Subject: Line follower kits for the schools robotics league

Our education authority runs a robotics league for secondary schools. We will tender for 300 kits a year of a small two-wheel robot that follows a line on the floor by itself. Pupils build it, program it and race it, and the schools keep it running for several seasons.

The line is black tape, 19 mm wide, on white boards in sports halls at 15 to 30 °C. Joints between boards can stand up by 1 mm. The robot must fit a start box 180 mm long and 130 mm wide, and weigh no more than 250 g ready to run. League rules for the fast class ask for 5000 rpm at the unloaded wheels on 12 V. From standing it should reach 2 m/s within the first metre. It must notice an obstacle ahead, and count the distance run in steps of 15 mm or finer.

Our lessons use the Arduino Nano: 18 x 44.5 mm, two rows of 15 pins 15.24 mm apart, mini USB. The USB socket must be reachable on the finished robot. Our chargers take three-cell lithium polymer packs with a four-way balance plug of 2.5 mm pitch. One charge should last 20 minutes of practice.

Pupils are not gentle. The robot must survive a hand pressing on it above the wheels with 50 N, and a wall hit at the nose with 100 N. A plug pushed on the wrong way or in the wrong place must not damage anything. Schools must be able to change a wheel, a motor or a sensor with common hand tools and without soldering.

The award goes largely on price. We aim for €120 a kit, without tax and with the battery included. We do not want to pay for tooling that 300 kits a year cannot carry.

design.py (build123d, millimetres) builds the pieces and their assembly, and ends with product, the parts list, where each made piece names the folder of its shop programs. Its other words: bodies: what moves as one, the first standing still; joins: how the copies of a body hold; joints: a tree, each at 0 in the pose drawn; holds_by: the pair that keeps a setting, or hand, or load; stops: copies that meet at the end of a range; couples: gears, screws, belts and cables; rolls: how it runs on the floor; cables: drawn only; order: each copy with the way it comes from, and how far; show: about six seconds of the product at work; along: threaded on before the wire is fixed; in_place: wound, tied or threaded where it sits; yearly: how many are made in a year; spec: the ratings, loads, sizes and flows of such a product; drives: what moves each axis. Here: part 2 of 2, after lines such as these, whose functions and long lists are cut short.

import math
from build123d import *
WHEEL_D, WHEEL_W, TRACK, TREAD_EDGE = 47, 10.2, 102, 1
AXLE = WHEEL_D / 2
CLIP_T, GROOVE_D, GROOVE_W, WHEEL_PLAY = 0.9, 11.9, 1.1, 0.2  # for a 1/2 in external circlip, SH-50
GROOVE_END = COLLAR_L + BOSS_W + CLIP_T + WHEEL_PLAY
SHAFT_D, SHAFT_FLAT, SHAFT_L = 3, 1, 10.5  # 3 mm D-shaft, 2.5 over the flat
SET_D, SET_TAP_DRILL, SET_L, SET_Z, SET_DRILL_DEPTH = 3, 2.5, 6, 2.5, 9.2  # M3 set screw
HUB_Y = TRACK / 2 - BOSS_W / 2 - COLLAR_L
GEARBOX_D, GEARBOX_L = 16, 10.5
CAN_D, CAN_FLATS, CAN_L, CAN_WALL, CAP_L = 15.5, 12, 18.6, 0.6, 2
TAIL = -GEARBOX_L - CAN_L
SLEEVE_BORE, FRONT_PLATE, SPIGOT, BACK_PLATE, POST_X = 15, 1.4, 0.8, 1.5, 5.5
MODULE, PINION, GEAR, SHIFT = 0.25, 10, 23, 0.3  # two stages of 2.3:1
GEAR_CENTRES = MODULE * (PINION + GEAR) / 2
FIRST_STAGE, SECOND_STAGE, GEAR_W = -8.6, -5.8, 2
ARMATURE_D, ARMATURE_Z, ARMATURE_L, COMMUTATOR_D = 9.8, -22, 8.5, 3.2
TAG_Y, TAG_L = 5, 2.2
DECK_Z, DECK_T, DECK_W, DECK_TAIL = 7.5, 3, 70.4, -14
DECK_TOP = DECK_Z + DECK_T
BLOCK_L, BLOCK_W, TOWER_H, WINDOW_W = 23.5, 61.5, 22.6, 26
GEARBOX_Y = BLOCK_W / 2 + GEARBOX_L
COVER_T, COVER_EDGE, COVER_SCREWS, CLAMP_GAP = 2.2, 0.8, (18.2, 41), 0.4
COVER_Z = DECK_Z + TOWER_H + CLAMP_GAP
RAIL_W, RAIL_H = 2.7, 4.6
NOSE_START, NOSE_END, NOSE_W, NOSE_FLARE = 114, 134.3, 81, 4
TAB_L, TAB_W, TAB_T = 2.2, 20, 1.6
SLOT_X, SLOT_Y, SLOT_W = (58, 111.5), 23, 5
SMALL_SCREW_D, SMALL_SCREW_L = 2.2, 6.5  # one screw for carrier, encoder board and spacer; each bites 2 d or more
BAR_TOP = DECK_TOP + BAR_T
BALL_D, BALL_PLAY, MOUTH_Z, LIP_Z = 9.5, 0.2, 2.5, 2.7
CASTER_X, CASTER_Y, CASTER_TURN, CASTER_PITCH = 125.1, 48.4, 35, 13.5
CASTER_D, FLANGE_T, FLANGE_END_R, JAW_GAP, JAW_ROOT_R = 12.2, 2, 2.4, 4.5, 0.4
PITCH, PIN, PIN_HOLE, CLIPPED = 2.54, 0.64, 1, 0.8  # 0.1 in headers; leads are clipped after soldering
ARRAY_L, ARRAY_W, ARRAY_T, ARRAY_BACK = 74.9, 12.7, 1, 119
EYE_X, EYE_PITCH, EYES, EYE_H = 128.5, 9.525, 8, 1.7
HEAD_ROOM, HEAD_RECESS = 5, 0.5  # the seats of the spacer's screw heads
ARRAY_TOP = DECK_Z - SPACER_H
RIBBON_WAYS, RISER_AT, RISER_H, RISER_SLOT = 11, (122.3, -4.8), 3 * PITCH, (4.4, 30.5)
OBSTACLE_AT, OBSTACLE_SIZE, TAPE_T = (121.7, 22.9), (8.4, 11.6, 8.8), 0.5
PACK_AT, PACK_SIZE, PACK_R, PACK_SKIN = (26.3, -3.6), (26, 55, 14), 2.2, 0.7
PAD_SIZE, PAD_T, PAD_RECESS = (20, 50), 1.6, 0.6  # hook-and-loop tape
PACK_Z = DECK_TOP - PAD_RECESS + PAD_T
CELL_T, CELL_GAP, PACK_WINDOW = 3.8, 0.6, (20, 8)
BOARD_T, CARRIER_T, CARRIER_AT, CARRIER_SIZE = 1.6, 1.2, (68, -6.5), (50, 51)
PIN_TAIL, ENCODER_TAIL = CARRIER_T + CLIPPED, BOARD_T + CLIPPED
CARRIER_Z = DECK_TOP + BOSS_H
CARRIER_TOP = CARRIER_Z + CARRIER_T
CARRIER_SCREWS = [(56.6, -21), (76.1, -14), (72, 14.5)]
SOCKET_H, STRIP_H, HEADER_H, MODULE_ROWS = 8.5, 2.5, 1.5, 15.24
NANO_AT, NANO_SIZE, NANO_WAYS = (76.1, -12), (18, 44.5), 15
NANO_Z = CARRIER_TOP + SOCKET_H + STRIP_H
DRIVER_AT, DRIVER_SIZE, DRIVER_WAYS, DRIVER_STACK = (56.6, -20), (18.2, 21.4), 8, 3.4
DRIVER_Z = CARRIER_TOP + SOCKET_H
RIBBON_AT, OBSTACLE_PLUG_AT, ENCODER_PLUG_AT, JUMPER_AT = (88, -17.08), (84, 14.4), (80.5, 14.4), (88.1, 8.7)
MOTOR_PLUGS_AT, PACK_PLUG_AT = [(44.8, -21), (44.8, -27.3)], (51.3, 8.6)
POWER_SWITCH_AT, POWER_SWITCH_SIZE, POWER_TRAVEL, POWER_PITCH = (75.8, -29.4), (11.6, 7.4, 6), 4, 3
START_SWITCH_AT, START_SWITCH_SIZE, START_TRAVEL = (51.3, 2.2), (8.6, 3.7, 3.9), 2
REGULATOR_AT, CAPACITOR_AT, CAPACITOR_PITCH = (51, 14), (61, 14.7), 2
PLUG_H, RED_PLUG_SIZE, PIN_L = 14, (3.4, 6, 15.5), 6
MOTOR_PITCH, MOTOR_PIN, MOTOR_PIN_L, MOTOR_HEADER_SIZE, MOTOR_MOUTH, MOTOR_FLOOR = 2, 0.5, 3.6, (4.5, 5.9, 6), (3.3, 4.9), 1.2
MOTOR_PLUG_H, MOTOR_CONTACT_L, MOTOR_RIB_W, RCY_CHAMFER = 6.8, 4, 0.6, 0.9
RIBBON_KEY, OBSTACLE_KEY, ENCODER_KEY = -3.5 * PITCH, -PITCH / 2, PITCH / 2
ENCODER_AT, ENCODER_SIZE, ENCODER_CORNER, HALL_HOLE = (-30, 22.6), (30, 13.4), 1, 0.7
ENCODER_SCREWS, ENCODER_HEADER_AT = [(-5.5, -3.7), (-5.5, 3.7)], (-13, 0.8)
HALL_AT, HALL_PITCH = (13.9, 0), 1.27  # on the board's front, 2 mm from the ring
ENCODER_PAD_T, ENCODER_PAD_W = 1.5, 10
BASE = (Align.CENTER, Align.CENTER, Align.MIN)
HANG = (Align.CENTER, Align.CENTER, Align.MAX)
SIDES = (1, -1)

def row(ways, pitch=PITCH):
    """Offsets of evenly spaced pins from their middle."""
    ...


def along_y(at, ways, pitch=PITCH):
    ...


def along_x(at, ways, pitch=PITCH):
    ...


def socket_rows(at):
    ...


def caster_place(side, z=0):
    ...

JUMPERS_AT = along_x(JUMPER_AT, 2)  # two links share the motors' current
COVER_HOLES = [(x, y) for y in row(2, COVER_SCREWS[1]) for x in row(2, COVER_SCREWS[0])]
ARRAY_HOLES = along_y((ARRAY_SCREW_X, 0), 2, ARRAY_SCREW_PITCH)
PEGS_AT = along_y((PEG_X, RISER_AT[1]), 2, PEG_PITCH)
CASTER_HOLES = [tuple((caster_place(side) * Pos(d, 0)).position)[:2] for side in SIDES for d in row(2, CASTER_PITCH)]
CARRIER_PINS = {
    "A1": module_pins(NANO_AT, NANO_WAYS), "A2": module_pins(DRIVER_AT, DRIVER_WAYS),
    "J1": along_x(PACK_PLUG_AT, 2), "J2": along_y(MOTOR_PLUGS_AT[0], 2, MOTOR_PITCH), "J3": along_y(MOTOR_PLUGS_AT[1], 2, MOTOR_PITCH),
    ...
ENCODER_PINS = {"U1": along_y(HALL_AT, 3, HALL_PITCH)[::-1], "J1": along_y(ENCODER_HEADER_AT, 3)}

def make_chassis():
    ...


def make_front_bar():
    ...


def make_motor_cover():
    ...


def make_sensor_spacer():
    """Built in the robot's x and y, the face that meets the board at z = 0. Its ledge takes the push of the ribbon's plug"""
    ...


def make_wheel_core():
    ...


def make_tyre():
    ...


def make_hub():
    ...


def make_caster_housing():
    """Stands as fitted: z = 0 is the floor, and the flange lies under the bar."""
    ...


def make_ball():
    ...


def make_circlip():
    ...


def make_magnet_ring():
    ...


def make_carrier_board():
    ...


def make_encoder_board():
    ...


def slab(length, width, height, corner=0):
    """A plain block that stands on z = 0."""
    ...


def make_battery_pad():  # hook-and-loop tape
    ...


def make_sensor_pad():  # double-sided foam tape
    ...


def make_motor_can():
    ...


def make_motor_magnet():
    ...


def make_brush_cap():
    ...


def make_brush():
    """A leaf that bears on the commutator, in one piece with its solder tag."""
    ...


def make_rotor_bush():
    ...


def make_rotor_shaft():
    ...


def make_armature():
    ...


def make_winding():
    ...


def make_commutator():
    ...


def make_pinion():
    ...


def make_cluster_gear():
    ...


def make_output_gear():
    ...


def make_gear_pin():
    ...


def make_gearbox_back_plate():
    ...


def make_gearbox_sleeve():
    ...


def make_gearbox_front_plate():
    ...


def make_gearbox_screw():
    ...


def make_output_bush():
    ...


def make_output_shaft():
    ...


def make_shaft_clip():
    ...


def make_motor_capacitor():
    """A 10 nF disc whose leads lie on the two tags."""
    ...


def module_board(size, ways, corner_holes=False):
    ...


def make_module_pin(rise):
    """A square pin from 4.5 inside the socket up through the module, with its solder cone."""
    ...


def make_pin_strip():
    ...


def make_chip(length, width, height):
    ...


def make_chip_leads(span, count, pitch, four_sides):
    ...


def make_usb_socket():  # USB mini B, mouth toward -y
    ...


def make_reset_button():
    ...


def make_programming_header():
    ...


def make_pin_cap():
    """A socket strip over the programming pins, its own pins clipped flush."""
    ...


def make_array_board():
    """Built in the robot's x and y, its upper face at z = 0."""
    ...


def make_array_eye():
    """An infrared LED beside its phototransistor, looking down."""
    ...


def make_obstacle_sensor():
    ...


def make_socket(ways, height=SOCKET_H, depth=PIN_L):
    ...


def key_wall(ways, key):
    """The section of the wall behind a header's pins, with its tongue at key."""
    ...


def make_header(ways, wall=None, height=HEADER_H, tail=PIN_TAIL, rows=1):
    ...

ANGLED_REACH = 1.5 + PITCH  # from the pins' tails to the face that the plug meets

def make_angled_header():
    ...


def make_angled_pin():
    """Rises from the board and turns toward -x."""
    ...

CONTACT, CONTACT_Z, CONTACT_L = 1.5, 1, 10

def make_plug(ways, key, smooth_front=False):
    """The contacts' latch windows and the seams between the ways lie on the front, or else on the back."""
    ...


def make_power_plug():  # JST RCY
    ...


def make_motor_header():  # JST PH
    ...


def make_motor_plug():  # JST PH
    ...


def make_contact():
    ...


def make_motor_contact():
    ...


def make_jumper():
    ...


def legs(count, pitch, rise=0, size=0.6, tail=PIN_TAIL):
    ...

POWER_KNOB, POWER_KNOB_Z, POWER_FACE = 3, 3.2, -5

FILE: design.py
def make_power_switch():
    length, depth, height = POWER_SWITCH_SIZE
    with BuildPart() as body:
        with Locations((0, POWER_FACE + depth / 2)):
            Box(length, depth, height, align=BASE)
        with Locations((0, POWER_FACE + 2.5, POWER_KNOB_Z)):
            Box(POWER_KNOB + POWER_TRAVEL + 2, 3, POWER_KNOB + 1.1, mode=Mode.SUBTRACT)
            Box(POWER_KNOB + POWER_TRAVEL + 0.2, 5, POWER_KNOB + 0.2, align=(Align.CENTER, Align.MAX, Align.CENTER), mode=Mode.SUBTRACT)
        legs(3, POWER_PITCH)
    return body.part


def make_power_slider():
    with BuildPart() as slider:
        Box(POWER_KNOB + 2, 2.9, POWER_KNOB + 1)
        Box(POWER_KNOB, 7.4, POWER_KNOB, align=(Align.CENTER, Align.MAX, Align.CENTER))
    return slider.part


START_KNOB = 1.6


def make_start_switch():
    with BuildPart() as body:
        Box(*START_SWITCH_SIZE, align=BASE)
        with Locations((0, 0, 1.5)):
            Box(START_KNOB + START_TRAVEL + 2.4, 2.7, 2, align=BASE, mode=Mode.SUBTRACT)
            Box(START_KNOB + START_TRAVEL + 1, START_KNOB + 0.6, 3, align=BASE, mode=Mode.SUBTRACT)
        legs(3, PITCH)
    return body.part


def make_start_slider():
    with BuildPart() as slider:
        with Locations((0, 0, 1.55)):
            Box(START_KNOB + 2.4, 2.6, 1.9, align=BASE)
            Box(START_KNOB, START_KNOB, 5.5, align=BASE)
    return slider.part


REGULATOR_Z = 4.6


def make_regulator_body():  # TO-220
    with BuildPart() as body:
        with Locations((0, 0.4, REGULATOR_Z)):
            Box(10, 3.2, 9, align=BASE)
    return body.part


def make_regulator_tab():
    with BuildPart() as tab:
        with BuildSketch(Plane.XZ.offset(1.2)) as face:
            with Locations((0, REGULATOR_Z)):
                Rectangle(10, 15.5, align=(Align.CENTER, Align.MIN))
            chamfer(face.vertices().group_by(Axis.Y)[-1], 1.5)
            with Locations((0, REGULATOR_Z + 12.7)):
                Circle(1.8, mode=Mode.SUBTRACT)
        extrude(amount=1.3)
    return tab.part


def make_regulator_leg():
    with BuildPart() as leg:
        legs(1, 0, REGULATOR_Z)
        with Locations((0, 0, REGULATOR_Z)):
            Box(1.3, 0.6, REGULATOR_Z, align=HANG)
    return leg.part


def make_capacitor_sleeve():
    with BuildPart() as sleeve:
        Cylinder(2.6, 11.6, align=BASE)
        fillet(sleeve.edges().sort_by(Axis.Z)[-1], 0.6)
        with Locations((0, 0, 1)):
            Cylinder(1.8, 11, align=BASE, mode=Mode.SUBTRACT)
        legs(2, CAPACITOR_PITCH)
    return sleeve.part


def make_capacitor_can():
    with BuildPart() as can:
        with Locations((0, 0, 1)):
            Cylinder(1.8, 10.5, align=BASE)
    return can.part


def make_hall_sensor():  # flat TO-92, its face toward the wheel
    with BuildPart() as hall:
        Box(4.1, 1.5, 3.1, align=BASE)
        chamfer(hall.edges().filter_by(Axis.Z).group_by(Axis.Y)[0], 0.6)
        legs(3, HALL_PITCH, size=0.4, tail=ENCODER_TAIL)
    return hall.part


# ================================================================ Battery and ties
def make_battery_sleeve():
    width, length, height = PACK_SIZE
    with BuildPart() as sleeve:
        Box(*PACK_SIZE, align=BASE)
        fillet(sleeve.edges(), PACK_R)
        with Locations((0, 0, PACK_SKIN)):
            Box(width - 2 * PACK_R, length - 2 * PACK_R, height - 2 * PACK_SKIN, align=BASE, mode=Mode.SUBTRACT)
        with BuildSketch(Plane.XZ):
            with Locations((0, height / 2)):
                RectangleRounded(*PACK_WINDOW, 2)
        extrude(amount=length, mode=Mode.SUBTRACT)
    return sleeve.part


def make_battery_cell():
    return slab(PACK_SIZE[0] - 2 * PACK_R, PACK_SIZE[1] - 2 * PACK_R, CELL_T)


def make_battery_tape():
    """Ribbed filament tape over the cells' ends, in the sleeve's open end."""
    width, length, height = PACK_SIZE
    with BuildPart() as tape:
        with BuildSketch(Plane.XZ.offset(length / 2 - PACK_R)):
            with Locations((0, height / 2)):
                RectangleRounded(*PACK_WINDOW, 2)
        extrude(amount=PACK_R - 0.3)
        with Locations((0, 0.3 - length / 2)):
            with GridLocations(1.8, 0, 10, 1):
                Box(0.5, 0.6, height, align=BASE, mode=Mode.SUBTRACT)
    return tape.part


def make_balance_plug():  # JST XH, four ways, lying flat with its leads toward +y
    with BuildPart() as plug:
        Box(11.4, 7.6, 4.2, align=BASE)
        with Locations((0, 3.3)):
            Box(12.6, 1, 5, align=BASE)
        with GridLocations(7.5, 0, 2, 1):
            Box(1, 7.6, 4.9, align=BASE)
        with Locations((0, 0, 2.1)):
            with GridLocations(2.5, 6, 4, 2):
                Box(1.6, 3, 2, mode=Mode.SUBTRACT)
    return plug.part


def tie(loop, head):
    """A 2.5 x 0.9 cable tie round the loop, which is given in y and z."""
    with BuildPart() as band:
        with BuildSketch(Plane.YZ) as section:
            Polygon(*loop, align=None)
            inside = section.sketch_local
            offset(amount=0.9)
            with Locations(head):
                RectangleRounded(3.2, 3.2, 0.6)
            add(inside, mode=Mode.SUBTRACT)
        extrude(amount=1.25, both=True)
    return band.part


RAIL_TIE_X, RIBBON_TIE_AT = 61, (109, -11, 32.2)


def make_rail_tie():
    inner, outer = SLOT_Y + SLOT_W / 2, DECK_W / 2
    return tie([(inner, 0), (outer, 0), (outer, RAIL_H), (inner + 1, RAIL_H), (inner, DECK_T + 0.6)], (inner - 1.6, RAIL_H + 0.4))


def make_ribbon_tie():
    turns = [math.radians(a) for a in range(0, 360, 15)]
    return tie([(8.2 * math.copysign(abs(math.cos(a)) ** 0.6, math.cos(a)), 4.2 * math.copysign(abs(math.sin(a)) ** 0.6, math.sin(a))) for a in turns], (0, -5.8))


# ================================================================ Fasteners
def pan_screw(d, length, head_d, head_h, point=0.12, point_l=0.12):
    with BuildPart() as screw:
        with BuildSketch(Plane.XZ) as section:
            Polygon((0, -length), (d / 2 - point * d, -length), (d / 2, point_l * d - length), (d / 2, 0), (head_d / 2, 0), (head_d / 2, head_h), (0, head_h), align=None)
            fillet(section.vertices().group_by(Axis.Y)[-1].sort_by(Axis.X)[-1], head_h * 0.58)
        revolve(axis=Axis.Z)
        with Locations((0, 0, head_h)):
            for turn in (0, 90):
                Box(head_d * 0.55, d * 0.24, head_h * 0.6, rotation=(0, 0, turn), align=HANG, mode=Mode.SUBTRACT)
    return screw.part


def tapping_screw(d, length):
    return pan_screw(d, length, round(1.9 * d, 1), round(0.83 * d, 1), 0.4, 0.8)


def hex_nut(d, flats, height):
    with BuildPart() as nut:
        with BuildSketch():
            RegularPolygon(flats / 2, 6, major_radius=False)
        extrude(amount=height)
        with BuildSketch(Plane.XZ):
            edge = flats / 16
            Polygon((d / 2, 0), (flats / 2, 0), (flats * 0.58, edge), (flats * 0.58, height - edge), (flats / 2, height), (d / 2, height), align=None)
        revolve(axis=Axis.Z, mode=Mode.INTERSECT)
    return nut.part


def make_set_screw():
    with BuildPart() as screw:
        Cylinder(SET_D / 2, SET_L, align=HANG)
        chamfer(screw.edges().sort_by(Axis.Z)[0], 0.36)
        with BuildSketch():
            RegularPolygon(0.75, 6, major_radius=False)
        extrude(amount=-2, mode=Mode.SUBTRACT)
    return screw.part


# ================================================================ Places
def on_axle(y):
    """Left, then right: z points outward along the axle, and y down."""
    return [Rot(0, 0, turn) * Location((0, y, AXLE), (-90, 0, 0)) for turn in (0, 180)]


def on_carrier(at, z=0, turn=0):
    return Location((*at, CARRIER_TOP + z), (0, 0, turn))


MOTORS, HUBS, WHEELS = on_axle(GEARBOX_Y), on_axle(HUB_Y), on_axle(TRACK / 2)
CANS = [place * Rot(0, 0, 90) for place in MOTORS]  # their flats level
NANO = Location((*NANO_AT, NANO_Z + BOARD_T))
DRIVERS = [Location((*DRIVER_AT, DRIVER_Z + BOARD_T + k * DRIVER_STACK)) for k in range(2)]
ENCODER = Location(Plane((-BLOCK_L / 2 - ENCODER_PAD_T, *ENCODER_AT), x_dir=(0, -1, 0), z_dir=(-1, 0, 0)))
PACK = Location((*PACK_AT, PACK_Z))
BALANCE_PLUG = Location((35.5, -18.5, PACK_Z + PACK_SIZE[2]), (0, 0, 10))
UPSIDE_DOWN = Rot(180, 0, 0)
RIBBON_PLUGS = [on_carrier(RIBBON_AT, HEADER_H), Location((*RISER_AT, ARRAY_TOP + RISER_H))]
LEAD_PLUGS = [on_carrier(OBSTACLE_PLUG_AT, HEADER_H), on_carrier(ENCODER_PLUG_AT, HEADER_H),
              ENCODER * Pos(ENCODER_HEADER_AT[0] - ANGLED_REACH, ENCODER_HEADER_AT[1], BOARD_T + PITCH / 2) * Rot(0, -90, 0)]
MOTOR_PLUGS, POWER_PLUG_PLACE = [on_carrier(at, MOTOR_FLOOR) for at in MOTOR_PLUGS_AT], on_carrier(PACK_PLUG_AT, HEADER_H, -90)


def ways_of(plugs, ways, pitch=PITCH):
    return [plug * Pos(0, d) for plug in plugs for d in row(ways, pitch)]


if __name__ == "__main__":
    core, tyre, hub, circlip, set_screw = make_wheel_core(), make_tyre(), make_hub(), make_circlip(), make_set_screw()
    housing, ball = make_caster_housing(), make_ball()
    can, magnet, cap, brush, rotor_bush = make_motor_can(), make_motor_magnet(), make_brush_cap(), make_brush(), make_rotor_bush()
    rotor_shaft, armature, winding, commutator, pinion = make_rotor_shaft(), make_armature(), make_winding(), make_commutator(), make_pinion()
    back_plate, sleeve, front_plate, gearbox_screw = make_gearbox_back_plate(), make_gearbox_sleeve(), make_gearbox_front_plate(), make_gearbox_screw()
    gear_pin, cluster, output_gear, output_bush = make_gear_pin(), make_cluster_gear(), make_output_gear(), make_output_bush()
    output_shaft, shaft_clip, suppressor = make_output_shaft(), make_shaft_clip(), make_motor_capacitor()
    caster_screw, array_screw, nut = pan_screw(2, 12, 4, 1.6), pan_screw(2, 16, 4, 1.6), hex_nut(2, 4, 1.6)
    cover_screw, small_screw = tapping_screw(2.5, 25), tapping_screw(SMALL_SCREW_D, SMALL_SCREW_L)
    nano_socket, driver_socket, strip = make_socket(NANO_WAYS), make_socket(DRIVER_WAYS), make_pin_strip()
    nano_pin, driver_pin = make_module_pin(STRIP_H + BOARD_T), make_module_pin(DRIVER_STACK + BOARD_T)
    led, resistor = slab(1.2, 2, 0.8), slab(0.8, 1.6, 0.5)
    driver_board, driver_chip, driver_leads = module_board(DRIVER_SIZE, DRIVER_WAYS), make_chip(5.6, 8, 1.5), make_chip_leads(8.4, 12, 0.65, False)
    tantalum, chip_capacitor = slab(3.5, 2.8, DRIVER_STACK - BOARD_T), slab(1.6, 0.8, 0.7)
    motor_header, motor_plug, motor_contact = make_motor_header(), make_motor_plug(), make_motor_contact()
    ribbon_wall, encoder_plug, jumper = key_wall(RIBBON_WAYS, RIBBON_KEY), make_plug(3, ENCODER_KEY), make_jumper()
    contact, eye, cell, leg, angled_pin = make_contact(), make_array_eye(), make_battery_cell(), make_regulator_leg(), make_angled_pin()

    assembly = Compound(children=[
        Location((0, 0, DECK_Z)) * make_chassis(),  # Chassis-1
        Location((0, 0, DECK_TOP)) * make_front_bar(),  # Front bar-1
        Location((0, 0, COVER_Z)) * make_motor_cover(),  # Motor cover-1
        *[Location((*at, COVER_Z + COVER_T)) * cover_screw for at in COVER_HOLES],  # Cover screw
        *[place * core for place in WHEELS],  # Wheel core
        *[place * tyre for place in WHEELS],  # Tyre
        *[place * hub for place in HUBS],  # Hub
        *[place * Location((0, 0, GROOVE_END - CLIP_T), (0, 0, -120)) * circlip for place in HUBS],  # Circlip
        *[place * Location((0, SHAFT_FLAT + SET_L, SET_Z), (-90, 0, 0)) * set_screw for place in HUBS],  # Set screw
        WHEELS[1] * UPSIDE_DOWN * make_magnet_ring(),  # Magnet ring-1
        *[place * can for place in CANS],  # Motor can
        *[place * Rot(0, 0, turn) * magnet for place in CANS for turn in (0, 180)],  # Motor magnet
        *[place * cap for place in CANS],  # Brush cap
        *[place * Rot(0, 0, turn) * brush for place in CANS for turn in (0, 180)],  # Brush
        *[place * Pos(0, 0, z) * rotor_bush for place in MOTORS for z in (TAIL, BACK_PLATE - GEARBOX_L - CAP_L)],  # Rotor bush
        *[place * rotor_shaft for place in MOTORS],  # Rotor shaft
        *[place * armature for place in CANS],  # Armature
        *[place * Rot(0, 0, turn) * winding for place in CANS for turn in (0, 120, 240)],  # Winding
        *[place * commutator for place in CANS],  # Commutator
        *[place * pinion for place in MOTORS],  # Pinion
        *[place * back_plate for place in MOTORS],  # Gearbox back plate
        *[place * sleeve for place in MOTORS],  # Gearbox sleeve
        *[place * front_plate for place in MOTORS],  # Gearbox front plate
        *[place * Pos(x, 0) * gearbox_screw for place in MOTORS for x in (POST_X, -POST_X)],  # Gearbox screw
        *[place * Pos(0, GEAR_CENTRES) * gear_pin for place in MOTORS],  # Gear pin
        *[place * Pos(0, GEAR_CENTRES) * cluster for place in MOTORS],  # Cluster gear
        *[place * output_gear for place in MOTORS],  # Output gear
        *[place * output_bush for place in MOTORS],  # Output bush
        *[place * output_shaft for place in MOTORS],  # Output shaft
        *[place * shaft_clip for place in MOTORS],  # Shaft clip
        *[place * suppressor for place in CANS],  # Motor capacitor
        *[caster_place(side) * housing for side in SIDES],  # Caster housing
        *[caster_place(side, BALL_D / 2) * ball for side in SIDES],  # Caster ball
        *[Location((*at, DECK_TOP - FLANGE_T)) * UPSIDE_DOWN * caster_screw for at in CASTER_HOLES],  # Caster screw
        *[Location((*at, ARRAY_TOP - ARRAY_T)) * UPSIDE_DOWN * array_screw for at in ARRAY_HOLES],  # Line sensor screw
        *[Location((*at, BAR_TOP)) * nut for at in CASTER_HOLES + ARRAY_HOLES],  # Bar nut
        Location((0, 0, ARRAY_TOP)) * make_sensor_spacer(),  # Sensor spacer-1
        *[Location((*at, ARRAY_TOP - ARRAY_T + HEAD_RECESS)) * UPSIDE_DOWN * small_screw for at in PEGS_AT],  # Spacer screw
        Location((0, 0, ARRAY_TOP)) * make_array_board(),  # Line sensor board-1
        *[Location((*at, ARRAY_TOP - ARRAY_T)) * eye for at in along_y((EYE_X, 0), EYES, EYE_PITCH)],  # Line sensor eye
        Location((*RISER_AT, ARRAY_TOP)) * make_header(RIBBON_WAYS, ribbon_wall, RISER_H, ARRAY_T + 0.6),  # Line sensor header-1
        Location((*OBSTACLE_AT, BAR_TOP)) * make_sensor_pad(),  # Sensor pad-1
        Location((*OBSTACLE_AT, BAR_TOP + TAPE_T)) * make_obstacle_sensor(),  # Obstacle sensor-1
        ENCODER * make_encoder_board(),  # Encoder board-1
        ENCODER * Pos(*HALL_AT) * UPSIDE_DOWN * Rot(0, 0, 90) * make_hall_sensor(),  # Hall sensor-1
        ENCODER * Pos(*ENCODER_HEADER_AT, BOARD_T) * make_angled_header(),  # Encoder header-1
        *[ENCODER * Pos(*at, BOARD_T) * angled_pin for at in ENCODER_PINS["J1"]],  # Encoder pin
        *[ENCODER * Pos(*at, BOARD_T) * small_screw for at in ENCODER_SCREWS],  # Encoder screw
        Location((*CARRIER_AT, CARRIER_Z)) * make_carrier_board(),  # Carrier board-1
        *[on_carrier(at) * small_screw for at in CARRIER_SCREWS],  # Carrier screw
        *[on_carrier(at) * nano_socket for at in socket_rows(NANO_AT)],  # Controller socket
        *[on_carrier(at) * driver_socket for at in socket_rows(DRIVER_AT)],  # Driver socket
        on_carrier(RIBBON_AT) * make_header(RIBBON_WAYS, ribbon_wall),  # Ribbon header-1
        on_carrier(OBSTACLE_PLUG_AT) * make_header(3, key_wall(3, OBSTACLE_KEY)),  # Lead header-1
        on_carrier(ENCODER_PLUG_AT) * make_header(3, key_wall(3, ENCODER_KEY)),  # Encoder lead header-1
        *[on_carrier(at) * motor_header for at in MOTOR_PLUGS_AT],  # Motor header
        POWER_PLUG_PLACE * Pos(0, 0, -HEADER_H) * make_header(2),  # Power header-1
        on_carrier(JUMPER_AT) * make_header(2, rows=2),  # Boost header-1
        *[on_carrier(at, HEADER_H) * jumper for at in JUMPERS_AT],  # Jumper
        on_carrier(POWER_SWITCH_AT) * make_power_switch(),  # Power switch-1
        on_carrier(POWER_SWITCH_AT) * Pos(-POWER_TRAVEL / 2, POWER_FACE + 2.5, POWER_KNOB_Z) * make_power_slider(),  # Power slider-1
        on_carrier(START_SWITCH_AT) * make_start_switch(),  # Start switch-1
        on_carrier(START_SWITCH_AT) * Pos(-START_TRAVEL / 2, 0) * make_start_slider(),  # Start slider-1
        on_carrier(REGULATOR_AT) * make_regulator_body(),  # Regulator-1
        on_carrier(REGULATOR_AT) * make_regulator_tab(),  # Regulator tab-1
        *[on_carrier(at) * leg for at in CARRIER_PINS["U1"]],  # Regulator leg
        on_carrier(CAPACITOR_AT) * make_capacitor_sleeve(),  # Capacitor-1
        on_carrier(CAPACITOR_AT) * make_capacitor_can(),  # Capacitor can-1
        NANO * Pos(0, 0, -BOARD_T) * module_board(NANO_SIZE, NANO_WAYS, True),  # Controller board-1
        *[on_carrier(at, SOCKET_H) * strip for at in socket_rows(NANO_AT)],  # Controller pin strip
        *[on_carrier(at, SOCKET_H) * nano_pin for at in CARRIER_PINS["A1"]],  # Controller pin
        NANO * Location((0, -6.3, 0), (0, 0, 45)) * make_chip(7, 7, 1.3),  # Processor-1
        NANO * Location((0, -6.3, 0), (0, 0, 45)) * make_chip_leads(9.4, 8, 0.8, True),  # Processor leads-1
        NANO * Pos(0, -19.3) * make_usb_socket(),  # USB socket-1
        NANO * Pos(0, 5) * make_reset_button(),  # Reset button-1
        NANO * Location((-4.4, -0.5, 0), (0, 0, 45)) * slab(3.2, 1.2, 0.9),  # Resonator-1
        *[NANO * Pos(*at) * led for at in along_x((0.8, 12.2), 4, 2.2)],  # Controller LED
        *[NANO * Pos(*at) * resistor for at in along_x((0.8, 9), 4, 2.2)],  # Controller resistor
        NANO * Pos(0, 19.6) * make_programming_header(),  # Programming header-1
        NANO * Pos(0, 19.6, STRIP_H) * make_pin_cap(),  # Pin cap-1
        *[place * Pos(0, 0, -BOARD_T) * driver_board for place in DRIVERS],  # Driver board
        *[place * Pos(0, -2.5) * driver_chip for place in DRIVERS],  # Driver chip
        *[place * Pos(0, -2.5) * driver_leads for place in DRIVERS],  # Driver chip leads
        *[place * Pos(-0.5, 8.6) * tantalum for place in DRIVERS],  # Driver tantalum
        *[place * Pos(x, 4.3) * chip_capacitor for place in DRIVERS for x in (-3.4, 2.4)],  # Driver capacitor
        *[on_carrier(at, SOCKET_H) * driver_pin for at in CARRIER_PINS["A2"]],  # Driver pin
        RIBBON_PLUGS[0] * make_plug(RIBBON_WAYS, RIBBON_KEY, smooth_front=True),  # Ribbon plug-1
        RIBBON_PLUGS[1] * make_plug(RIBBON_WAYS, RIBBON_KEY),  # Line sensor plug-1
        *[place * contact for place in ways_of(RIBBON_PLUGS, RIBBON_WAYS)],  # Ribbon contact
        LEAD_PLUGS[0] * make_plug(3, OBSTACLE_KEY),  # Lead plug-1
        *[place * encoder_plug for place in LEAD_PLUGS[1:]],  # Encoder plug
        *[place * contact for place in ways_of(LEAD_PLUGS, 3)],  # Lead contact
        *[place * motor_plug for place in MOTOR_PLUGS],  # Motor plug
        *[place * motor_contact for place in ways_of(MOTOR_PLUGS, 2, MOTOR_PITCH)],  # Motor contact
        POWER_PLUG_PLACE * make_power_plug(),  # Power plug-1
        *[place * contact for place in ways_of([POWER_PLUG_PLACE], 2)],  # Power contact
        Location((*PACK_AT, DECK_TOP - PAD_RECESS)) * make_battery_pad(),  # Battery pad-1
        PACK * make_battery_sleeve(),  # Battery sleeve-1
        *[PACK * Pos(0, 0, PACK_SKIN + k * (CELL_T + CELL_GAP)) * cell for k in range(3)],  # Battery cell
        PACK * make_battery_tape(),  # Battery end tape-1
        BALANCE_PLUG * make_balance_plug(),  # Balance plug-1
        Location((RAIL_TIE_X, 0, DECK_Z)) * make_rail_tie(),  # Rail tie-1
        Location(RIBBON_TIE_AT) * make_ribbon_tie(),  # Ribbon tie-1
    ])


# ================================================================ Wiring
def wire(d, colour, points, leaves, arrives):
    """A wire on the frame, fair through its points."""
    points = [Vector(p) for p in points]
    ways = [Vector(leaves), *[(b - a).normalized() + (c - b).normalized() for a, b, c in zip(points, points[1:], points[2:])], Vector(arrives)]
    return {"d": d, "finish": colour + " plastic", "through": [["frame", [round(v, 2) for v in p], [round(v, 3) for v in way.normalized()]] for p, way in zip(points, ways)]}


def in_plug(way, height=PLUG_H, contact_l=CONTACT_L):
    """From the crimp of a contact to the back of its plug."""
    return [(way * Pos(0, 0, z)).position for z in (CONTACT_Z + contact_l, height)]


def motor_tag(motor, turn):
    return (CANS[motor] * Rot(0, 0, turn) * Pos(COMMUTATOR_D / 2 + 0.15, TAG_Y, TAIL - TAG_L)).position


UP, DOWN, FORWARD, BACK, LEFT, RIGHT = (0, 0, 1), (0, 0, -1), (1, 0, 0), (-1, 0, 0), (0, 1, 0), (0, -1, 0)
RED, BLACK, WHITE, GREY, PURPLE, BLUE = "#d8232a", "#1c1c1c", "#ececec", "#7d7d7d", "#80406a", "#2850a8"
GREEN, YELLOW, ORANGE, BROWN = "#1f9a4d", "#f2d530", "#f07830", "#7a4a38"
MOTOR_WAYS, POWER_WAYS = ways_of(MOTOR_PLUGS, 2, MOTOR_PITCH), ways_of([POWER_PLUG_PLACE], 2)
LEAD_WAYS, RIBBON_ENDS = ways_of(LEAD_PLUGS, 3), ways_of(RIBBON_PLUGS, RIBBON_WAYS)


def motor_wires():
    runs = [(RED, 0, [(45.5, -22.27, 30.5), (44, -17, 42), (39, -11, 51), (32, -5.5, 53), (24.5, -1, 49), (19, 0.5, 41), (15, 1.5, 32), (10.5, 2, 27.6), (6.3, 5, 25.6)], 0, 180),
            (BLACK, 1, [(45.5, -19.73, 30.5), (46, -18, 41), (44, -17, 50), (38.5, -17, 55.5), (29.5, -17.5, 55), (22.5, -17, 49), (17.5, -13, 39), (14.5, -5, 29.5), (9, -0.5, 24), (2, 1.5, 21.8), (-3.4, 4.6, 21.8)], 0, 0),
            (RED, 2, [(45.5, -28.57, 30.5), (41.5, -24.5, 43), (36.5, -22, 52), (28.5, -20, 56), (20.5, -18.5, 54), (14.5, -16, 45), (14, -11, 35), (12.6, -5.5, 29.2), (5, -2.2, 26.8), (-3, -4.6, 25.3)], 1, 180),
            (BLACK, 3, [(45.5, -26.03, 30.5), (41.5, -22.7, 42), (34, -20.5, 50), (26, -20.5, 52), (20, -20.5, 50.5), (15, -19, 43.5), (15, -15, 35), (16.8, -10.5, 30), (12.3, -4.4, 26), (7.2, -5.2, 23)], 1, 0)]
    return [wire(1.4, colour, [*in_plug(MOTOR_WAYS[way], MOTOR_PLUG_H, MOTOR_CONTACT_L), *path, motor_tag(motor, turn)], UP, (LEFT, RIGHT)[motor]) for colour, way, path, motor, turn in runs]


def battery_wires():
    end = PACK_AT[1] + PACK_SIZE[1] / 2
    main = [wire(2, RED, [*in_plug(POWER_WAYS[1], RED_PLUG_SIZE[2]), (54, 9.3, 39), (56.5, 15.5, 47), (56, 26, 51), (51, 38.5, 45.5), (45, 39.5, 35), (39.5, 34.5, 25), (36, 29, 20.5), (35, end, 20)], UP, RIGHT),
            wire(2, BLACK, [*in_plug(POWER_WAYS[0], RED_PLUG_SIZE[2]), (50.8, 9.5, 40), (53, 14.5, 46.5), (54.5, 25, 48.5), (56, 35.5, 45), (53, 41.5, 36), (48.5, 38.5, 24.5), (40, 32, 19), (35.5, end, 17)], UP, RIGHT)]
    balance = []
    for k, colour in enumerate((RED, BLACK, BLACK, BLACK)):
        entry = [(BALANCE_PLUG * Pos(row(4, 2.5)[k], y, 2.1)).position for y in (3.8, 1.5)]
        x, z = 38 + 1.2 * k, 28 - 0.9 * k
        balance.append(wire(1.5, colour, [(27 + 1.6 * k, end, 22 - 0.3 * k), (31.5 + 1.5 * k, end + 4.5 + 0.5 * k, 24.4 - 0.4 * k), (x - 0.5, end + 1.5, z - 1), (x + 0.6, 9, z + 0.5), (x - 1, -3, 28.6 - 0.3 * k), *entry], LEFT, RIGHT))
    return main + balance


def ribbon_wires():
    """Eleven ways, gathered to a flat bundle whose slack lies folded under the tie."""
    wires = []
    for k, colour in enumerate((WHITE, GREY, PURPLE, BLUE, GREEN, YELLOW, ORANGE, RED, BROWN, BLACK, WHITE)):
        start, end = in_plug(RIBBON_ENDS[k]), in_plug(RIBBON_ENDS[RIBBON_WAYS + k])[::-1]
        x, y, z = RIBBON_TIE_AT[0], RIBBON_TIE_AT[1] + row(RIBBON_WAYS, 1.3)[k], RIBBON_TIE_AT[2]
        gather = lambda share: start[1].Y + share * (y - start[1].Y)
        folds = [(0, 2.4), (4.6, 3.1), (6.9, 1), (4.6, -1.1), (0, -0.4), (-5.6, 0), (-8.8, -3), (-5.6, -5.4), (0, -2.2)]
        spread = lambda share: y + share * (end[0].Y - y)
        path = [(92.5, gather(0.2), 33), (100, gather(0.6), 34.5), *[(x + along, y, z + up) for along, up in folds], (x + 6, spread(0.3), z - 2.6), (x + 10.8, spread(0.8), z - 2)]
        wires.append(wire(1.25, colour, [*start, *path, *end], UP, DOWN))
    return wires


def obstacle_wires():
    back, middle = OBSTACLE_AT[0] - OBSTACLE_SIZE[0] / 2, BAR_TOP + TAPE_T + OBSTACLE_SIZE[2] / 2
    runs = [(YELLOW, [(84, 9.5, 32), (86, 5.5, 28), (87, 2, 22), (91, 0.5, 16), (96, 5, 15), (96, 12.5, 18.5), (97, 16.5, 20.5), (102, 18.5, 19.5), (110, 20, 16.5)], -1.3),
            (RED, [(85, 12, 33), (86.3, 7.2, 30.8), (88.6, 3.5, 24), (92, 2, 17.5), (97.5, 5, 16), (99, 10, 18), (99.8, 14, 20.2), (103.5, 17, 21), (111, 20.3, 19.2)], 0),
            (BLACK, [(85.2, 14, 34.3), (87.7, 8.6, 32.6), (89.8, 4.8, 25), (92.5, 3.8, 19.5), (95, 7.5, 18), (94.5, 13, 20), (96.5, 17, 22), (102, 19.5, 21.2), (110, 22, 19.4)], 1.3)]
    return [wire(1.2, colour, [*in_plug(LEAD_WAYS[k]), *path, (back - 1, OBSTACLE_AT[1], middle + rise), (back + 1.5, OBSTACLE_AT[1], middle + rise)], UP, FORWARD)
            for k, (colour, path, rise) in enumerate(runs)]


def encoder_wires():
    """In through the block's window, between tower and battery, and along the left rail."""
    wires = []
    for k, colour in enumerate((BLUE, PURPLE, GREY)):
        low, y = DECK_TOP + 4.9 - 1.2 * k, 26.6 + 1.2 * k
        hidden = [(-13.5, 6.5, 24.8 - 2.2 * k), (-7, 6.5, low + 2), (2, 2, low), (9, 4, low), (12.5, 11, low), (12.5, 17, low), (12.55, 22, low), (13.2, 26, low), (17.5, y + 3.5, low + 0.5)]
        along = [(28.5, y + 4.5, 15.5), (41, y + 3, 15.2), (52, y + 1.5, 13), (RAIL_TIE_X, y + 0.3, DECK_TOP + 0.7), (68, y - 1.5, 13.5 + 0.6 * k)]
        loop = [(72 + 1.5 * k, 25 + 0.4 * k, 22), (79 + 1.3 * k, 26.5 - 0.3 * k, 30.5 - 1.3 * k), (87.5 + 1.3 * k, 29 - 1.3 * k, 30 - 1.5 * k), (91.5 + 1.7 * k, 30 - k, 26 - k),
                (88 + 1.3 * k, 27 - k, 23 - 0.6 * k), (83 + 1.2 * k, 24 - 0.6 * k, 26.5), (81 + 0.6 * k, 22.5 - 0.4 * k, 31 + 1.1 * k), (ENCODER_PLUG_AT[0], ENCODER_PLUG_AT[1] + row(3)[2 - k] + 2.5, 32.5 + 1.3 * k)]
        wires.append(wire(1.1, colour, [*in_plug(LEAD_WAYS[8 - k]), *hidden, *along, *loop, *in_plug(LEAD_WAYS[5 - k])[::-1]], LEFT, DOWN))
    return wires


# ================================================================ Product
GEARMOTOR = "16 mm DC motor with 5.3:1 spur gearbox, 12 V 5000 rpm 2.2 A stall"
CONTROLLER, DRIVER = "Arduino Nano V3 controller module 5 V", "stacked pair of TB6612FNG motor driver modules, 13.5 V 2.4 A a channel"
LINE_SENSOR, BATTERY = "QTR-8A reflectance sensor array 5 V 100 mA", "LiPo battery pack 3S 11.1 V 400 mAh"
RIBBON_PLUG, LEAD_PLUG = "keyed crimp plug 2.54 mm, 11 ways", "keyed crimp plug 2.54 mm, 3 ways"
MOTOR_PLUG, POWER_PLUG = "JST PH plug 2 A, 2 ways", "JST RCY plug 3 A, 2 ways"
ROBOT_WHEEL, BALL_CASTER = "robot wheel 1-7/8 x 0.4 in with 1/2 in hexagon mount, 30 Shore A", "ball caster with 3/8 in steel ball"
POWER_SWITCH, START_SWITCH = "right-angle slide switch SPDT 30 V 0.5 A", "slide switch SS12D00 SPDT"

REGULATOR, CAPACITOR = "L7805 regulator 5 V 1 A TO-220", "electrolytic capacitor 100 uF 25 V, 5 x 11"
ANGLED_HEADER = "keyed right-angle pin header 2.54 mm, 3 ways"
SMALL_SCREW = f"TAPPING {SMALL_SCREW_D}x{SMALL_SCREW_L}"
PLA_YELLOW, BLACK_PLASTIC = "#f7e625 plastic", "#1e1e20 plastic"


def bought(name, material, finish, grams):
    return {"bought": name, "material": material, "finish": finish, "grams": grams}


PIECES = {
    "Chassis": {"folder": "chassis", "material": "PLA", "finish": PLA_YELLOW},
    "Front bar": {"folder": "front_bar", "material": "PLA", "finish": PLA_YELLOW},
    "Motor cover": {"folder": "motor_cover", "material": "PLA", "finish": PLA_YELLOW},
    "Sensor spacer": {"folder": "sensor_spacer", "material": "PLA", "finish": PLA_YELLOW},
    "Hub": {"folder": "hub", "material": "aluminium 6061-T6", "finish": "aluminium"},
    "Carrier board": {"folder": "carrier_board", "material": "FR4", "finish": "#141416 plastic"},
    "Encoder board": {"folder": "encoder_board", "material": "FR4", "finish": "#141416 plastic"},
    "Sensor pad": {"folder": "sensor_pad", "material": "foam", "finish": "black rubber"},
    "Cover screw": {"bought": "TAPPING 2.5x25", "finish": "blackened steel"},
    "Caster screw": {"bought": "ISO7045 M2x12"},
    "Line sensor screw": {"bought": "ISO7045 M2x16"},
    "Carrier screw": {"bought": SMALL_SCREW, "finish": "blackened steel"},
    "Bar nut": {"bought": "ISO4032 M2"},  # locked with a plastic-safe screw varnish that is not drawn
    "Spacer screw": {"bought": SMALL_SCREW, "finish": "blackened steel"},
    "Encoder screw": {"bought": SMALL_SCREW, "finish": "blackened steel"},
    "Set screw": {"bought": "ISO4026 M3x6", "finish": "blackened steel"},  # with medium threadlocker that is not drawn
    "Wheel core": bought(ROBOT_WHEEL, "PP", "#2c2c2e plastic", 6),
    "Tyre": bought(ROBOT_WHEEL, "TPE", "#9be04a plastic", 6),
    "Caster housing": bought(BALL_CASTER, "acetal (POM)", "#2c2c2e plastic", 0.6),
    "Caster ball": bought(BALL_CASTER, "steel", "steel", 3.5),
    "Circlip": {**bought("external circlip for a 1/2 in shaft", "spring steel", "steel", 0.4), "flexible": True},
    "Battery pad": bought("self-adhesive hook-and-loop tape 20 mm", "PA6", BLACK_PLASTIC, 0.7),
    "Magnet ring": bought("twelve-pole encoder magnet ring of ferrite-filled rubber, 28 x 20 x 3", "rubber NBR", "black rubber", 3.2),
    "Motor can": bought(GEARMOTOR, "steel", "zinc steel", 4.4),
    "Motor magnet": bought(GEARMOTOR, "ferrite Y30", "#404040 plastic", 1),
    "Brush cap": bought(GEARMOTOR, "PA6", BLACK_PLASTIC, 0.4),
    "Brush": bought(GEARMOTOR, "phosphor bronze", "copper", 0.05),
    "Rotor bush": bought(GEARMOTOR, "sintered bronze", "bronze", 0.15),
    "Rotor shaft": bought(GEARMOTOR, "steel", "steel", 0.35),
    "Armature": bought(GEARMOTOR, "electrical steel M400-50A", "steel", 2.3),
    "Winding": bought(GEARMOTOR, "copper", "copper", 0.4),
    "Commutator": bought(GEARMOTOR, "copper", "copper", 0.1),
    "Pinion": bought(GEARMOTOR, "brass", "brass", 0.07),
    "Gearbox back plate": bought(GEARMOTOR, "brass", "brass", 2.6),
    "Gearbox sleeve": bought(GEARMOTOR, "steel", "zinc steel", 1.8),
    "Gearbox front plate": bought(GEARMOTOR, "steel", "zinc steel", 2.8),
    "Gearbox screw": bought(GEARMOTOR, "steel", "steel", 0.1),
    "Gear pin": bought(GEARMOTOR, "steel", "steel", 0.1),
    "Cluster gear": bought(GEARMOTOR, "brass", "brass", 0.5),
    "Output gear": bought(GEARMOTOR, "steel", "steel", 0.25),
    "Output bush": bought(GEARMOTOR, "sintered bronze", "bronze", 0.25),
    "Output shaft": bought(GEARMOTOR, "steel", "steel", 0.8),
    "Shaft clip": bought(GEARMOTOR, "spring steel", "blackened steel", 0.04),
    "Motor capacitor": bought("ceramic disc capacitor 10 nF 50 V", "ceramic", "#c8792c plastic", 0.1),
    "Line sensor board": bought(LINE_SENSOR, "FR4", "#1c6b3a plastic", 2.6),
    "Line sensor eye": bought(LINE_SENSOR, "epoxy", BLACK_PLASTIC, 0.04),
    "Line sensor header": bought(LINE_SENSOR, "brass", BLACK_PLASTIC, 1.1),
    "Obstacle sensor": bought("infrared obstacle sensor 5 V 15 mA", "ABS", "#3c3c40 plastic", 1.5),
    "Hall sensor": bought("A1220 Hall latch 5 V, flat TO-92", "epoxy", BLACK_PLASTIC, 0.1),
    "Encoder header": bought(ANGLED_HEADER, "PA6", BLACK_PLASTIC, 0.06),
    "Encoder pin": bought(ANGLED_HEADER, "brass", "zinc steel", 0.05),
    "Controller socket": bought("socket strip 2.54 mm, 15 ways", "brass", BLACK_PLASTIC, 1.1),
    "Driver socket": bought("socket strip 2.54 mm, 8 ways", "brass", BLACK_PLASTIC, 0.6),
    "Ribbon header": bought("keyed pin header 2.54 mm, 11 ways", "brass", BLACK_PLASTIC, 0.65),
    "Lead header": bought("keyed pin header 2.54 mm, 3 ways, code A", "brass", BLACK_PLASTIC, 0.2),
    "Encoder lead header": bought("keyed pin header 2.54 mm, 3 ways, code B", "brass", BLACK_PLASTIC, 0.2),
    "Motor header": bought("JST PH header 2 A, 2 ways", "PA6", "#f2f0e8 plastic", 0.12),
    "Power header": bought("pin header 2.54 mm 3 A, 2 ways", "brass", BLACK_PLASTIC, 0.14),
    "Boost header": bought("pin header 2.54 mm, 2 x 2 ways", "brass", BLACK_PLASTIC, 0.2),
    "Jumper": bought("jumper link 2.54 mm 3 A", "PA6", "#1f8a70 plastic", 0.1),
    "Power switch": bought(POWER_SWITCH, "steel", "blackened steel", 1.2),
    "Power slider": bought(POWER_SWITCH, "PA6", BLACK_PLASTIC, 0.15),
    "Start switch": bought(START_SWITCH, "steel", "steel", 0.3),
    "Start slider": bought(START_SWITCH, "PA6", BLACK_PLASTIC, 0.05),
    "Regulator": bought(REGULATOR, "epoxy", BLACK_PLASTIC, 0.5),
    "Regulator tab": bought(REGULATOR, "copper", "zinc steel", 1.3),
    "Regulator leg": bought(REGULATOR, "copper", "zinc steel", 0.04),
    "Capacitor": bought(CAPACITOR, "PET", "#14182a plastic", 0.15),
    "Capacitor can": bought(CAPACITOR, "aluminium", "aluminium", 0.3),
    "Controller board": bought(CONTROLLER, "FR4", "#1f4f7c plastic", 3),
    "Controller pin strip": bought(CONTROLLER, "PA6", BLACK_PLASTIC, 0.3),
    "Controller pin": bought(CONTROLLER, "brass", "zinc steel", 0.04),
    "Processor": bought(CONTROLLER, "epoxy", "#38383a plastic", 0.12),
    "Processor leads": bought(CONTROLLER, "copper", "zinc steel", 0.05),
    "USB socket": bought(CONTROLLER, "steel", "zinc steel", 0.7),
    "Reset button": bought(CONTROLLER, "PA6", "#e4e0d0 plastic", 0.1),
    "Resonator": bought(CONTROLLER, "ceramic", "steel", 0.02),
    "Controller LED": bought(CONTROLLER, "epoxy", "#f0f0e6 plastic", 0.004),
    "Controller resistor": bought(CONTROLLER, "ceramic", BLACK_PLASTIC, 0.003),
    "Programming header": bought(CONTROLLER, "PA6", BLACK_PLASTIC, 0.35),
    "Pin cap": bought("socket strip 2.54 mm, 2 x 3 ways, pins clipped flush", "PA6", BLACK_PLASTIC, 0.5),  # with a drop of glue that is not drawn
    "Driver board": bought(DRIVER, "FR4", "#e0262e plastic", 1.2),
    "Driver chip": bought(DRIVER, "epoxy", "#38383a plastic", 0.12),
    "Driver chip leads": bought(DRIVER, "copper", "zinc steel", 0.04),
    "Driver tantalum": bought(DRIVER, "epoxy", "#c8963c plastic", 0.06),
    "Driver capacitor": bought(DRIVER, "ceramic", "#7a6250 plastic", 0.004),
    "Driver pin": bought(DRIVER, "brass", "zinc steel", 0.04),
    "Ribbon plug": bought(RIBBON_PLUG, "PA6", "#303032 plastic", 0.8),
    "Line sensor plug": bought(RIBBON_PLUG, "PA6", "#303032 plastic", 0.8),
    "Ribbon contact": bought(RIBBON_PLUG, "brass", "zinc steel", 0.06),
    "Lead plug": bought(LEAD_PLUG, "PA6", BLACK_PLASTIC, 0.22),
    "Encoder plug": bought(LEAD_PLUG, "PA6", BLACK_PLASTIC, 0.22),
    "Lead contact": bought(LEAD_PLUG, "brass", "zinc steel", 0.06),
    "Motor plug": bought(MOTOR_PLUG, "PA6", "#f2f0e8 plastic", 0.11),
    "Motor contact": bought(MOTOR_PLUG, "brass", "zinc steel", 0.07),
    "Power plug": bought(POWER_PLUG, "PA6", "#c42020 plastic", 0.28),
    "Power contact": bought(POWER_PLUG, "brass", "zinc steel", 0.07),
    "Battery sleeve": bought(BATTERY, "PVC", "#1c6fd0 plastic", 3),
    "Battery cell": bought(BATTERY, "aluminium laminate", "aluminium", 10.5),
    "Battery end tape": bought(BATTERY, "PET", "#b8a428 plastic", 0.4),
    "Balance plug": bought(BATTERY, "PA6", "#f2f0e8 plastic", 0.5),
    "Rail tie": {**bought("cable tie 2.5 mm", "PA6", "#f2f0e8 plastic", 0.1), "flexible": True},
    "Ribbon tie": {**bought("cable tie 2.5 mm", "PA6", "#f2f0e8 plastic", 0.15), "flexible": True},
}


def copies(piece, count, first=1):
    return [f"{piece}-{k}" for k in range(first, first + count)]


def share(counts, k=1):
    """The copies that belong to the k-th of several like units."""
    return [copy for piece, count in counts.items() for copy in copies(piece, count, (k - 1) * count + 1)]


STATOR = {"Motor can": 1, "Motor magnet": 2, "Brush cap": 1, "Brush": 2, "Rotor bush": 2, "Gearbox back plate": 1, "Gearbox sleeve": 1,
          "Gearbox front plate": 1, "Gearbox screw": 2, "Gear pin": 1, "Output bush": 1}
ROTOR = {"Rotor shaft": 1, "Armature": 1, "Winding": 3, "Commutator": 1, "Pinion": 1}
OUTPUT = {"Output shaft": 1, "Output gear": 1, "Shaft clip": 1}
WHEEL = {"Hub": 1, "Set screw": 1, "Wheel core": 1, "Tyre": 1, "Circlip": 1}
CONTROLLER_PARTS = {"Controller board": 1, "Controller pin strip": 2, "Controller pin": 2 * NANO_WAYS, "Processor": 1, "Processor leads": 1, "USB socket": 1,
                    "Reset button": 1, "Resonator": 1, "Controller LED": 4, "Controller resistor": 4, "Programming header": 1}
DRIVER_PARTS = {"Driver board": 2, "Driver chip": 2, "Driver chip leads": 2, "Driver tantalum": 2, "Driver capacitor": 4, "Driver pin": 2 * DRIVER_WAYS}
SOLDERED = share({"Controller socket": 2, "Driver socket": 2, "Ribbon header": 1, "Lead header": 1, "Motor header": 2, "Power header": 1})
DRIVEN = [("left", 1, 1), ("right", 2, -1)]  # name, number of its copies, side


def step(put, way, travel=20):
    return {"put": put, "from": list(way), "travel": travel}


def wheel_steps(name, k, side):
    out, wheel = (0, side, 0), share({"Wheel core": 1, "Tyre": 1}, k)
    ring_on = [step(["Magnet ring-1"], LEFT, 10)] if name == "right" else []
    on_hub = {"group": f"{name} wheel", "steps": [{"put": wheel}, *ring_on, step([f"Hub-{k}"], (0, -side, 0)), step([f"Circlip-{k}"], out, 6)]}
    return [on_hub, step([f"@{name} wheel"], out), step([f"Set screw-{k}"], DOWN, 10)]


def motor_steps(name, k, side):
    unit = share({**STATOR, **ROTOR, **OUTPUT, "Cluster gear": 1}, k)
    return [{"group": f"{name} motor", "steps": [{"put": unit}, step([f"Motor capacitor-{k}"], (0, -side, 0), 6)]}, step([f"@{name} motor"], UP)]


product = {
    "name": "Two-wheel line follower robot",
    "yearly": 300,
    "pieces": PIECES,
    "bodies": {
        "frame": ["Chassis-1"],
        "left wheel": share({**WHEEL, **OUTPUT}, 1), "right wheel": share({**WHEEL, **OUTPUT}, 2) + ["Magnet ring-1"],
        **{f"{name} cluster": [f"Cluster gear-{k}"] for name, k, _ in DRIVEN},
        **{f"{name} rotor": share(ROTOR, k) for name, k, _ in DRIVEN},
        **{f"{name} ball": [f"Caster ball-{k}"] for name, k, _ in DRIVEN},
        "power slider": ["Power slider-1"], "start slider": ["Start slider-1"]},
    "joins": [
        *[[f"Motor can-{k}", "Motor cover-1", "clamp"] for k in (1, 2)],
        *[[f"Circlip-{k}", f"Hub-{k}", "snap"] for k in (1, 2)],
        ["Magnet ring-1", "Wheel core-2", "press"],
        *[[f"Motor capacitor-{k}", brush, "solder"] for k in (1, 2) for brush in share({"Brush": 2}, k)],
        *[[part, "Carrier board-1", "solder"] for part in SOLDERED + ["Encoder lead header-1", "Boost header-1", "Power switch-1", "Start switch-1", "Capacitor-1"] + copies("Regulator leg", 3)],
        *[[part, "Encoder board-1", "solder"] for part in ["Hall sensor-1"] + copies("Encoder pin", 3)],
        ["Controller pin-1", "Controller socket-1", "press"], [f"Controller pin-{NANO_WAYS + 1}", "Controller socket-2", "press"],
        ["Driver pin-1", "Driver socket-1", "press"], [f"Driver pin-{DRIVER_WAYS + 1}", "Driver socket-2", "press"],
        ["Ribbon contact-1", "Ribbon header-1", "press"], [f"Ribbon contact-{RIBBON_WAYS + 1}", "Line sensor header-1", "press"],
        ["Lead contact-1", "Lead header-1", "press"], ["Lead contact-4", "Encoder lead header-1", "press"], ["Lead contact-8", "Encoder pin-2", "press"],
        *[[f"Motor contact-{2 * k}", f"Motor header-{k}", "press"] for k in (1, 2)], ["Power contact-2", "Power header-1", "press"],
        *[[f"Jumper-{k}", "Boost header-1", "press"] for k in (1, 2)],
        ["Pin cap-1", "Programming header-1", "press"],
        # The tape's two backs are stuck on; the pack lifts off for charging where hooks and loops part
        ["Battery pad-1", "Chassis-1", "glue"], ["Battery sleeve-1", "Battery pad-1", "glue"],
        ["Sensor pad-1", "Front bar-1", "glue"], ["Obstacle sensor-1", "Sensor pad-1", "glue"],
        ["Battery end tape-1", "Battery cell-2", "glue"], ["Rail tie-1", "Chassis-1", "tie"]],
    "joints": [
        *[{"name": f"{name} wheel", "type": "hinge", "on": "frame", "moves": f"{name} wheel", "at": [0, side * GEARBOX_Y, AXLE], "axis": LEFT} for name, _, side in DRIVEN],
        *[{"name": f"{name} cluster", "type": "hinge", "on": "frame", "moves": f"{name} cluster", "at": [0, side * (GEARBOX_Y + FIRST_STAGE), AXLE - GEAR_CENTRES], "axis": LEFT} for name, _, side in DRIVEN],
        *[{"name": f"{name} rotor", "type": "hinge", "on": "frame", "moves": f"{name} rotor", "at": [0, side * (GEARBOX_Y - GEARBOX_L), AXLE], "axis": LEFT} for name, _, side in DRIVEN],
        *[{"name": f"{name} caster", "type": "ball", "on": "frame", "moves": f"{name} ball", "at": [CASTER_X, side * CASTER_Y, BALL_D / 2], "axis": LEFT} for name, _, side in DRIVEN],
        {"name": "power", "type": "slide", "on": "frame", "moves": "power slider", "at": [*POWER_SWITCH_AT, CARRIER_TOP + POWER_KNOB_Z], "axis": FORWARD,
         "range": [0, POWER_TRAVEL], "holds_by": ["Power slider-1", "Power switch-1"]},
        {"name": "start", "type": "slide", "on": "frame", "moves": "start slider", "at": [*START_SWITCH_AT, CARRIER_TOP + 2.5], "axis": FORWARD,
         "range": [0, START_TRAVEL], "holds_by": ["Start slider-1", "Start switch-1"]}],
    "stops": [*[{"joint": "power", "at": at, "between": ["Power slider-1", "Power switch-1"]} for at in (0, POWER_TRAVEL)],
              *[{"joint": "start", "at": at, "between": ["Start slider-1", "Start switch-1"]} for at in (0, START_TRAVEL)]],
    "couples": [
        *[{"follows": f"{name} cluster", "drive": f"{name} wheel", "ratio": -GEAR / PINION, "between": [f"Cluster gear-{k}", f"Output gear-{k}"]} for name, k, _ in DRIVEN],
        *[{"follows": f"{name} rotor", "drive": f"{name} cluster", "ratio": -GEAR / PINION, "between": [f"Pinion-{k}", f"Cluster gear-{k}"]} for name, k, _ in DRIVEN]],
    # At 12 V the motor gives 4.1 mN m an ampere: 0.6 A rated and 2.2 A stalled, through 5.3:1 at 80%; 5000 rpm at the wheel.
    "drives": [{"joint": f"{name} wheel", "by": [f"Motor can-{k}", f"Armature-{k}"], "rated": 0.01, "peak": 0.038, "speed": 30000, "brake": False} for name, k, _ in DRIVEN],
    "rolls": {"along": FORWARD, "wheels": [["left wheel", "Tyre-1"], ["right wheel", "Tyre-2"], ["left caster.turn", "Caster ball-1"], ["right caster.turn", "Caster ball-2"]]},
    # Rails
    #   Battery 11.1 V (7.2 to 13.5 V), 1.4 A at rated load: pack, 2 mm pair, J1, resettable fuse F1, reverse guard Q1, main transistor Q2.
    #     The pack's plug goes on J1's plain pins either way round; turned round, Q1 blocks and the robot stays off.
    #     Power switch SW1 turns Q2 off, which cuts the drives and all else; so does U2 under 3.2 V a cell.
    #     F1 holds 1.5 A and trips by 3 A, which the pack's plug bears for good. Two stalled motors draw 4.8 A at most, and only for the
    #     second or two until their fuses open; that warms the plug's contacts by about 15 K.
    #   Motor rail, the same voltage: Q2, two 3 A jumpers on J7 (an optional boost converter takes their place, its ground on TP1), driver A2, 2.4 A a channel and 6.4 A peak.
    #     Each motor has a resettable fuse, F2 and F3, that holds its rated 0.6 A and trips by 1.2 A: under a jam (2.2 A) or tyres that slip at a wall (1.3 A).
    #     On the track a motor averages about 0.25 A and 0.35 W, which keeps its can some 12 K over the room and well under PLA's 55 C.
    #   5 V, 0.16 A of 1 A: diode D1 and regulator U1, for the controller A1, the driver's logic and all sensors; U1 sheds 1.2 W at most, in open air.
    #     D1 keeps the controller's USB supply off the motor rail.
    # Loads and inputs
    #   Left motor: driver channel A, F2, J2, 1.4 mm red and black pair. Right motor: channel B, F3, J3, a like pair. Both brake by being shorted.
    #     J2 and J3 bear 2 A for good, and a jammed motor's 2.2 A for the second or two until its fuse opens.
    #   Line sensor: analogue inputs A0 to A7 and D13, J4, eleven-way ribbon.
    #   Obstacle sensor: D4, J5, yellow, red and black lead. Wheel encoder: interrupt D2, J6, blue, purple and grey lead.
    #   Start switch SW2: D3. The pack's balance lead ends in its own plug, for the charger.
    "cables": motor_wires() + battery_wires() + ribbon_wires() + obstacle_wires() + encoder_wires(),
    "order": [
        {"put": ["Chassis-1"]},
        {"group": "line sensor", "steps": [{"put": ["Sensor spacer-1"]}, step(share({"Line sensor board": 1, "Line sensor eye": EYES, "Line sensor header": 1}), FORWARD, 10)]},
        step(["@line sensor"], DOWN),
        step(copies("Spacer screw", 2), DOWN, 10),
        {"group": "nose", "steps": [{"put": ["Front bar-1"]}, *[step(share({"Caster housing": 1, "Caster ball": 1}, k), DOWN) for k in (1, 2)],
                                    step(copies("Caster screw", 4), DOWN), step(copies("Bar nut", 4), UP, 10)]},
        step(["@nose"], UP),
        step(copies("Line sensor screw", 2), DOWN),
        step(copies("Bar nut", 2, 5), UP, 10),
        *[s for driven in DRIVEN for s in motor_steps(*driven)],
        step(["Motor cover-1"], UP),
        step(copies("Cover screw", 4), UP, 30),
        {"group": "encoder", "steps": [{"put": ["Encoder board-1"]}, step(["Hall sensor-1"], FORWARD, 8), step(share({"Encoder header": 1, "Encoder pin": 3}), BACK, 8)]},
        step(["@encoder"], BACK, 10),
        step(copies("Encoder screw", 2), BACK, 10),
        *[s for driven in DRIVEN for s in wheel_steps(*driven)],
        {"group": "carrier", "steps": [
            {"put": ["Carrier board-1"]}, step(["Power switch-1", "Power slider-1"], UP), step(["Start switch-1", "Start slider-1"], UP), step(SOLDERED, UP),
            step(["Encoder lead header-1", "Boost header-1"], UP), step(["Capacitor-1", "Capacitor can-1"], UP), step(share({"Regulator": 1, "Regulator tab": 1, "Regulator leg": 3}), UP),
            step(["Jumper-1"], UP), step(["Jumper-2"], UP)]},
        step(["@carrier"], UP),
        step(copies("Carrier screw", 3), UP),
        step(share(DRIVER_PARTS), UP),
        {"group": "controller", "steps": [{"put": share(CONTROLLER_PARTS)}, step(["Pin cap-1"], UP, 10)]},
        step(["@controller"], UP),
        step(["Battery pad-1", "Sensor pad-1"], UP),
        step(["Obstacle sensor-1"], UP),
        *[step([plug, *share({"Ribbon contact": RIBBON_WAYS}, k)], UP) for k, plug in ((1, "Ribbon plug-1"), (2, "Line sensor plug-1"))],
        *[step([plug, *share({"Lead contact": 3}, k)], way, 10) for k, plug, way in ((1, "Lead plug-1", UP), (2, "Encoder plug-1", UP), (3, "Encoder plug-2", LEFT))],
        {"put": ["Rail tie-1", "Ribbon tie-1"], "in_place": "tied"},
        step(share({"Battery sleeve": 1, "Battery cell": 3, "Battery end tape": 1, "Balance plug": 1}), UP),
        *[step(share({"Motor plug": 1, "Motor contact": 2}, k), UP) for k in (1, 2)],
        step(share({"Power plug": 1, "Power contact": 2}), UP)],
    "show": [
        {"move": {"power": POWER_TRAVEL}, "seconds": 0.5},
        {"move": {"start": START_TRAVEL}, "seconds": 0.4},
        {"move": {"roll": 320}, "seconds": 2.4},
        {"move": {"roll": 0}, "seconds": 2.2},
        {"move": {"start": 0, "power": 0}, "seconds": 0.5}],
    "spec": {"size": [160, 115, None], "grams": 210, "volts": 11.1,
             # Pushing the controller's thirty pins and the ribbon's eleven home, a hand on the motor block, and running into a wall
             "loads": [{"on": "Controller board-1", "newtons": 45, "way": DOWN, "at": [*NANO_AT, NANO_Z + BOARD_T]},
                       {"on": "Line sensor header-1", "newtons": 16.5, "way": DOWN, "at": [*RISER_AT, ARRAY_TOP + RISER_H]},
                       {"on": "Motor cover-1", "newtons": 50, "way": DOWN, "at": [0, 0, COVER_Z + COVER_T]},
                       {"on": "Chassis-1", "newtons": 100, "way": BACK, "at": [NOSE_END + TAB_L, 0, DECK_Z + TAB_T / 2]}]},
}
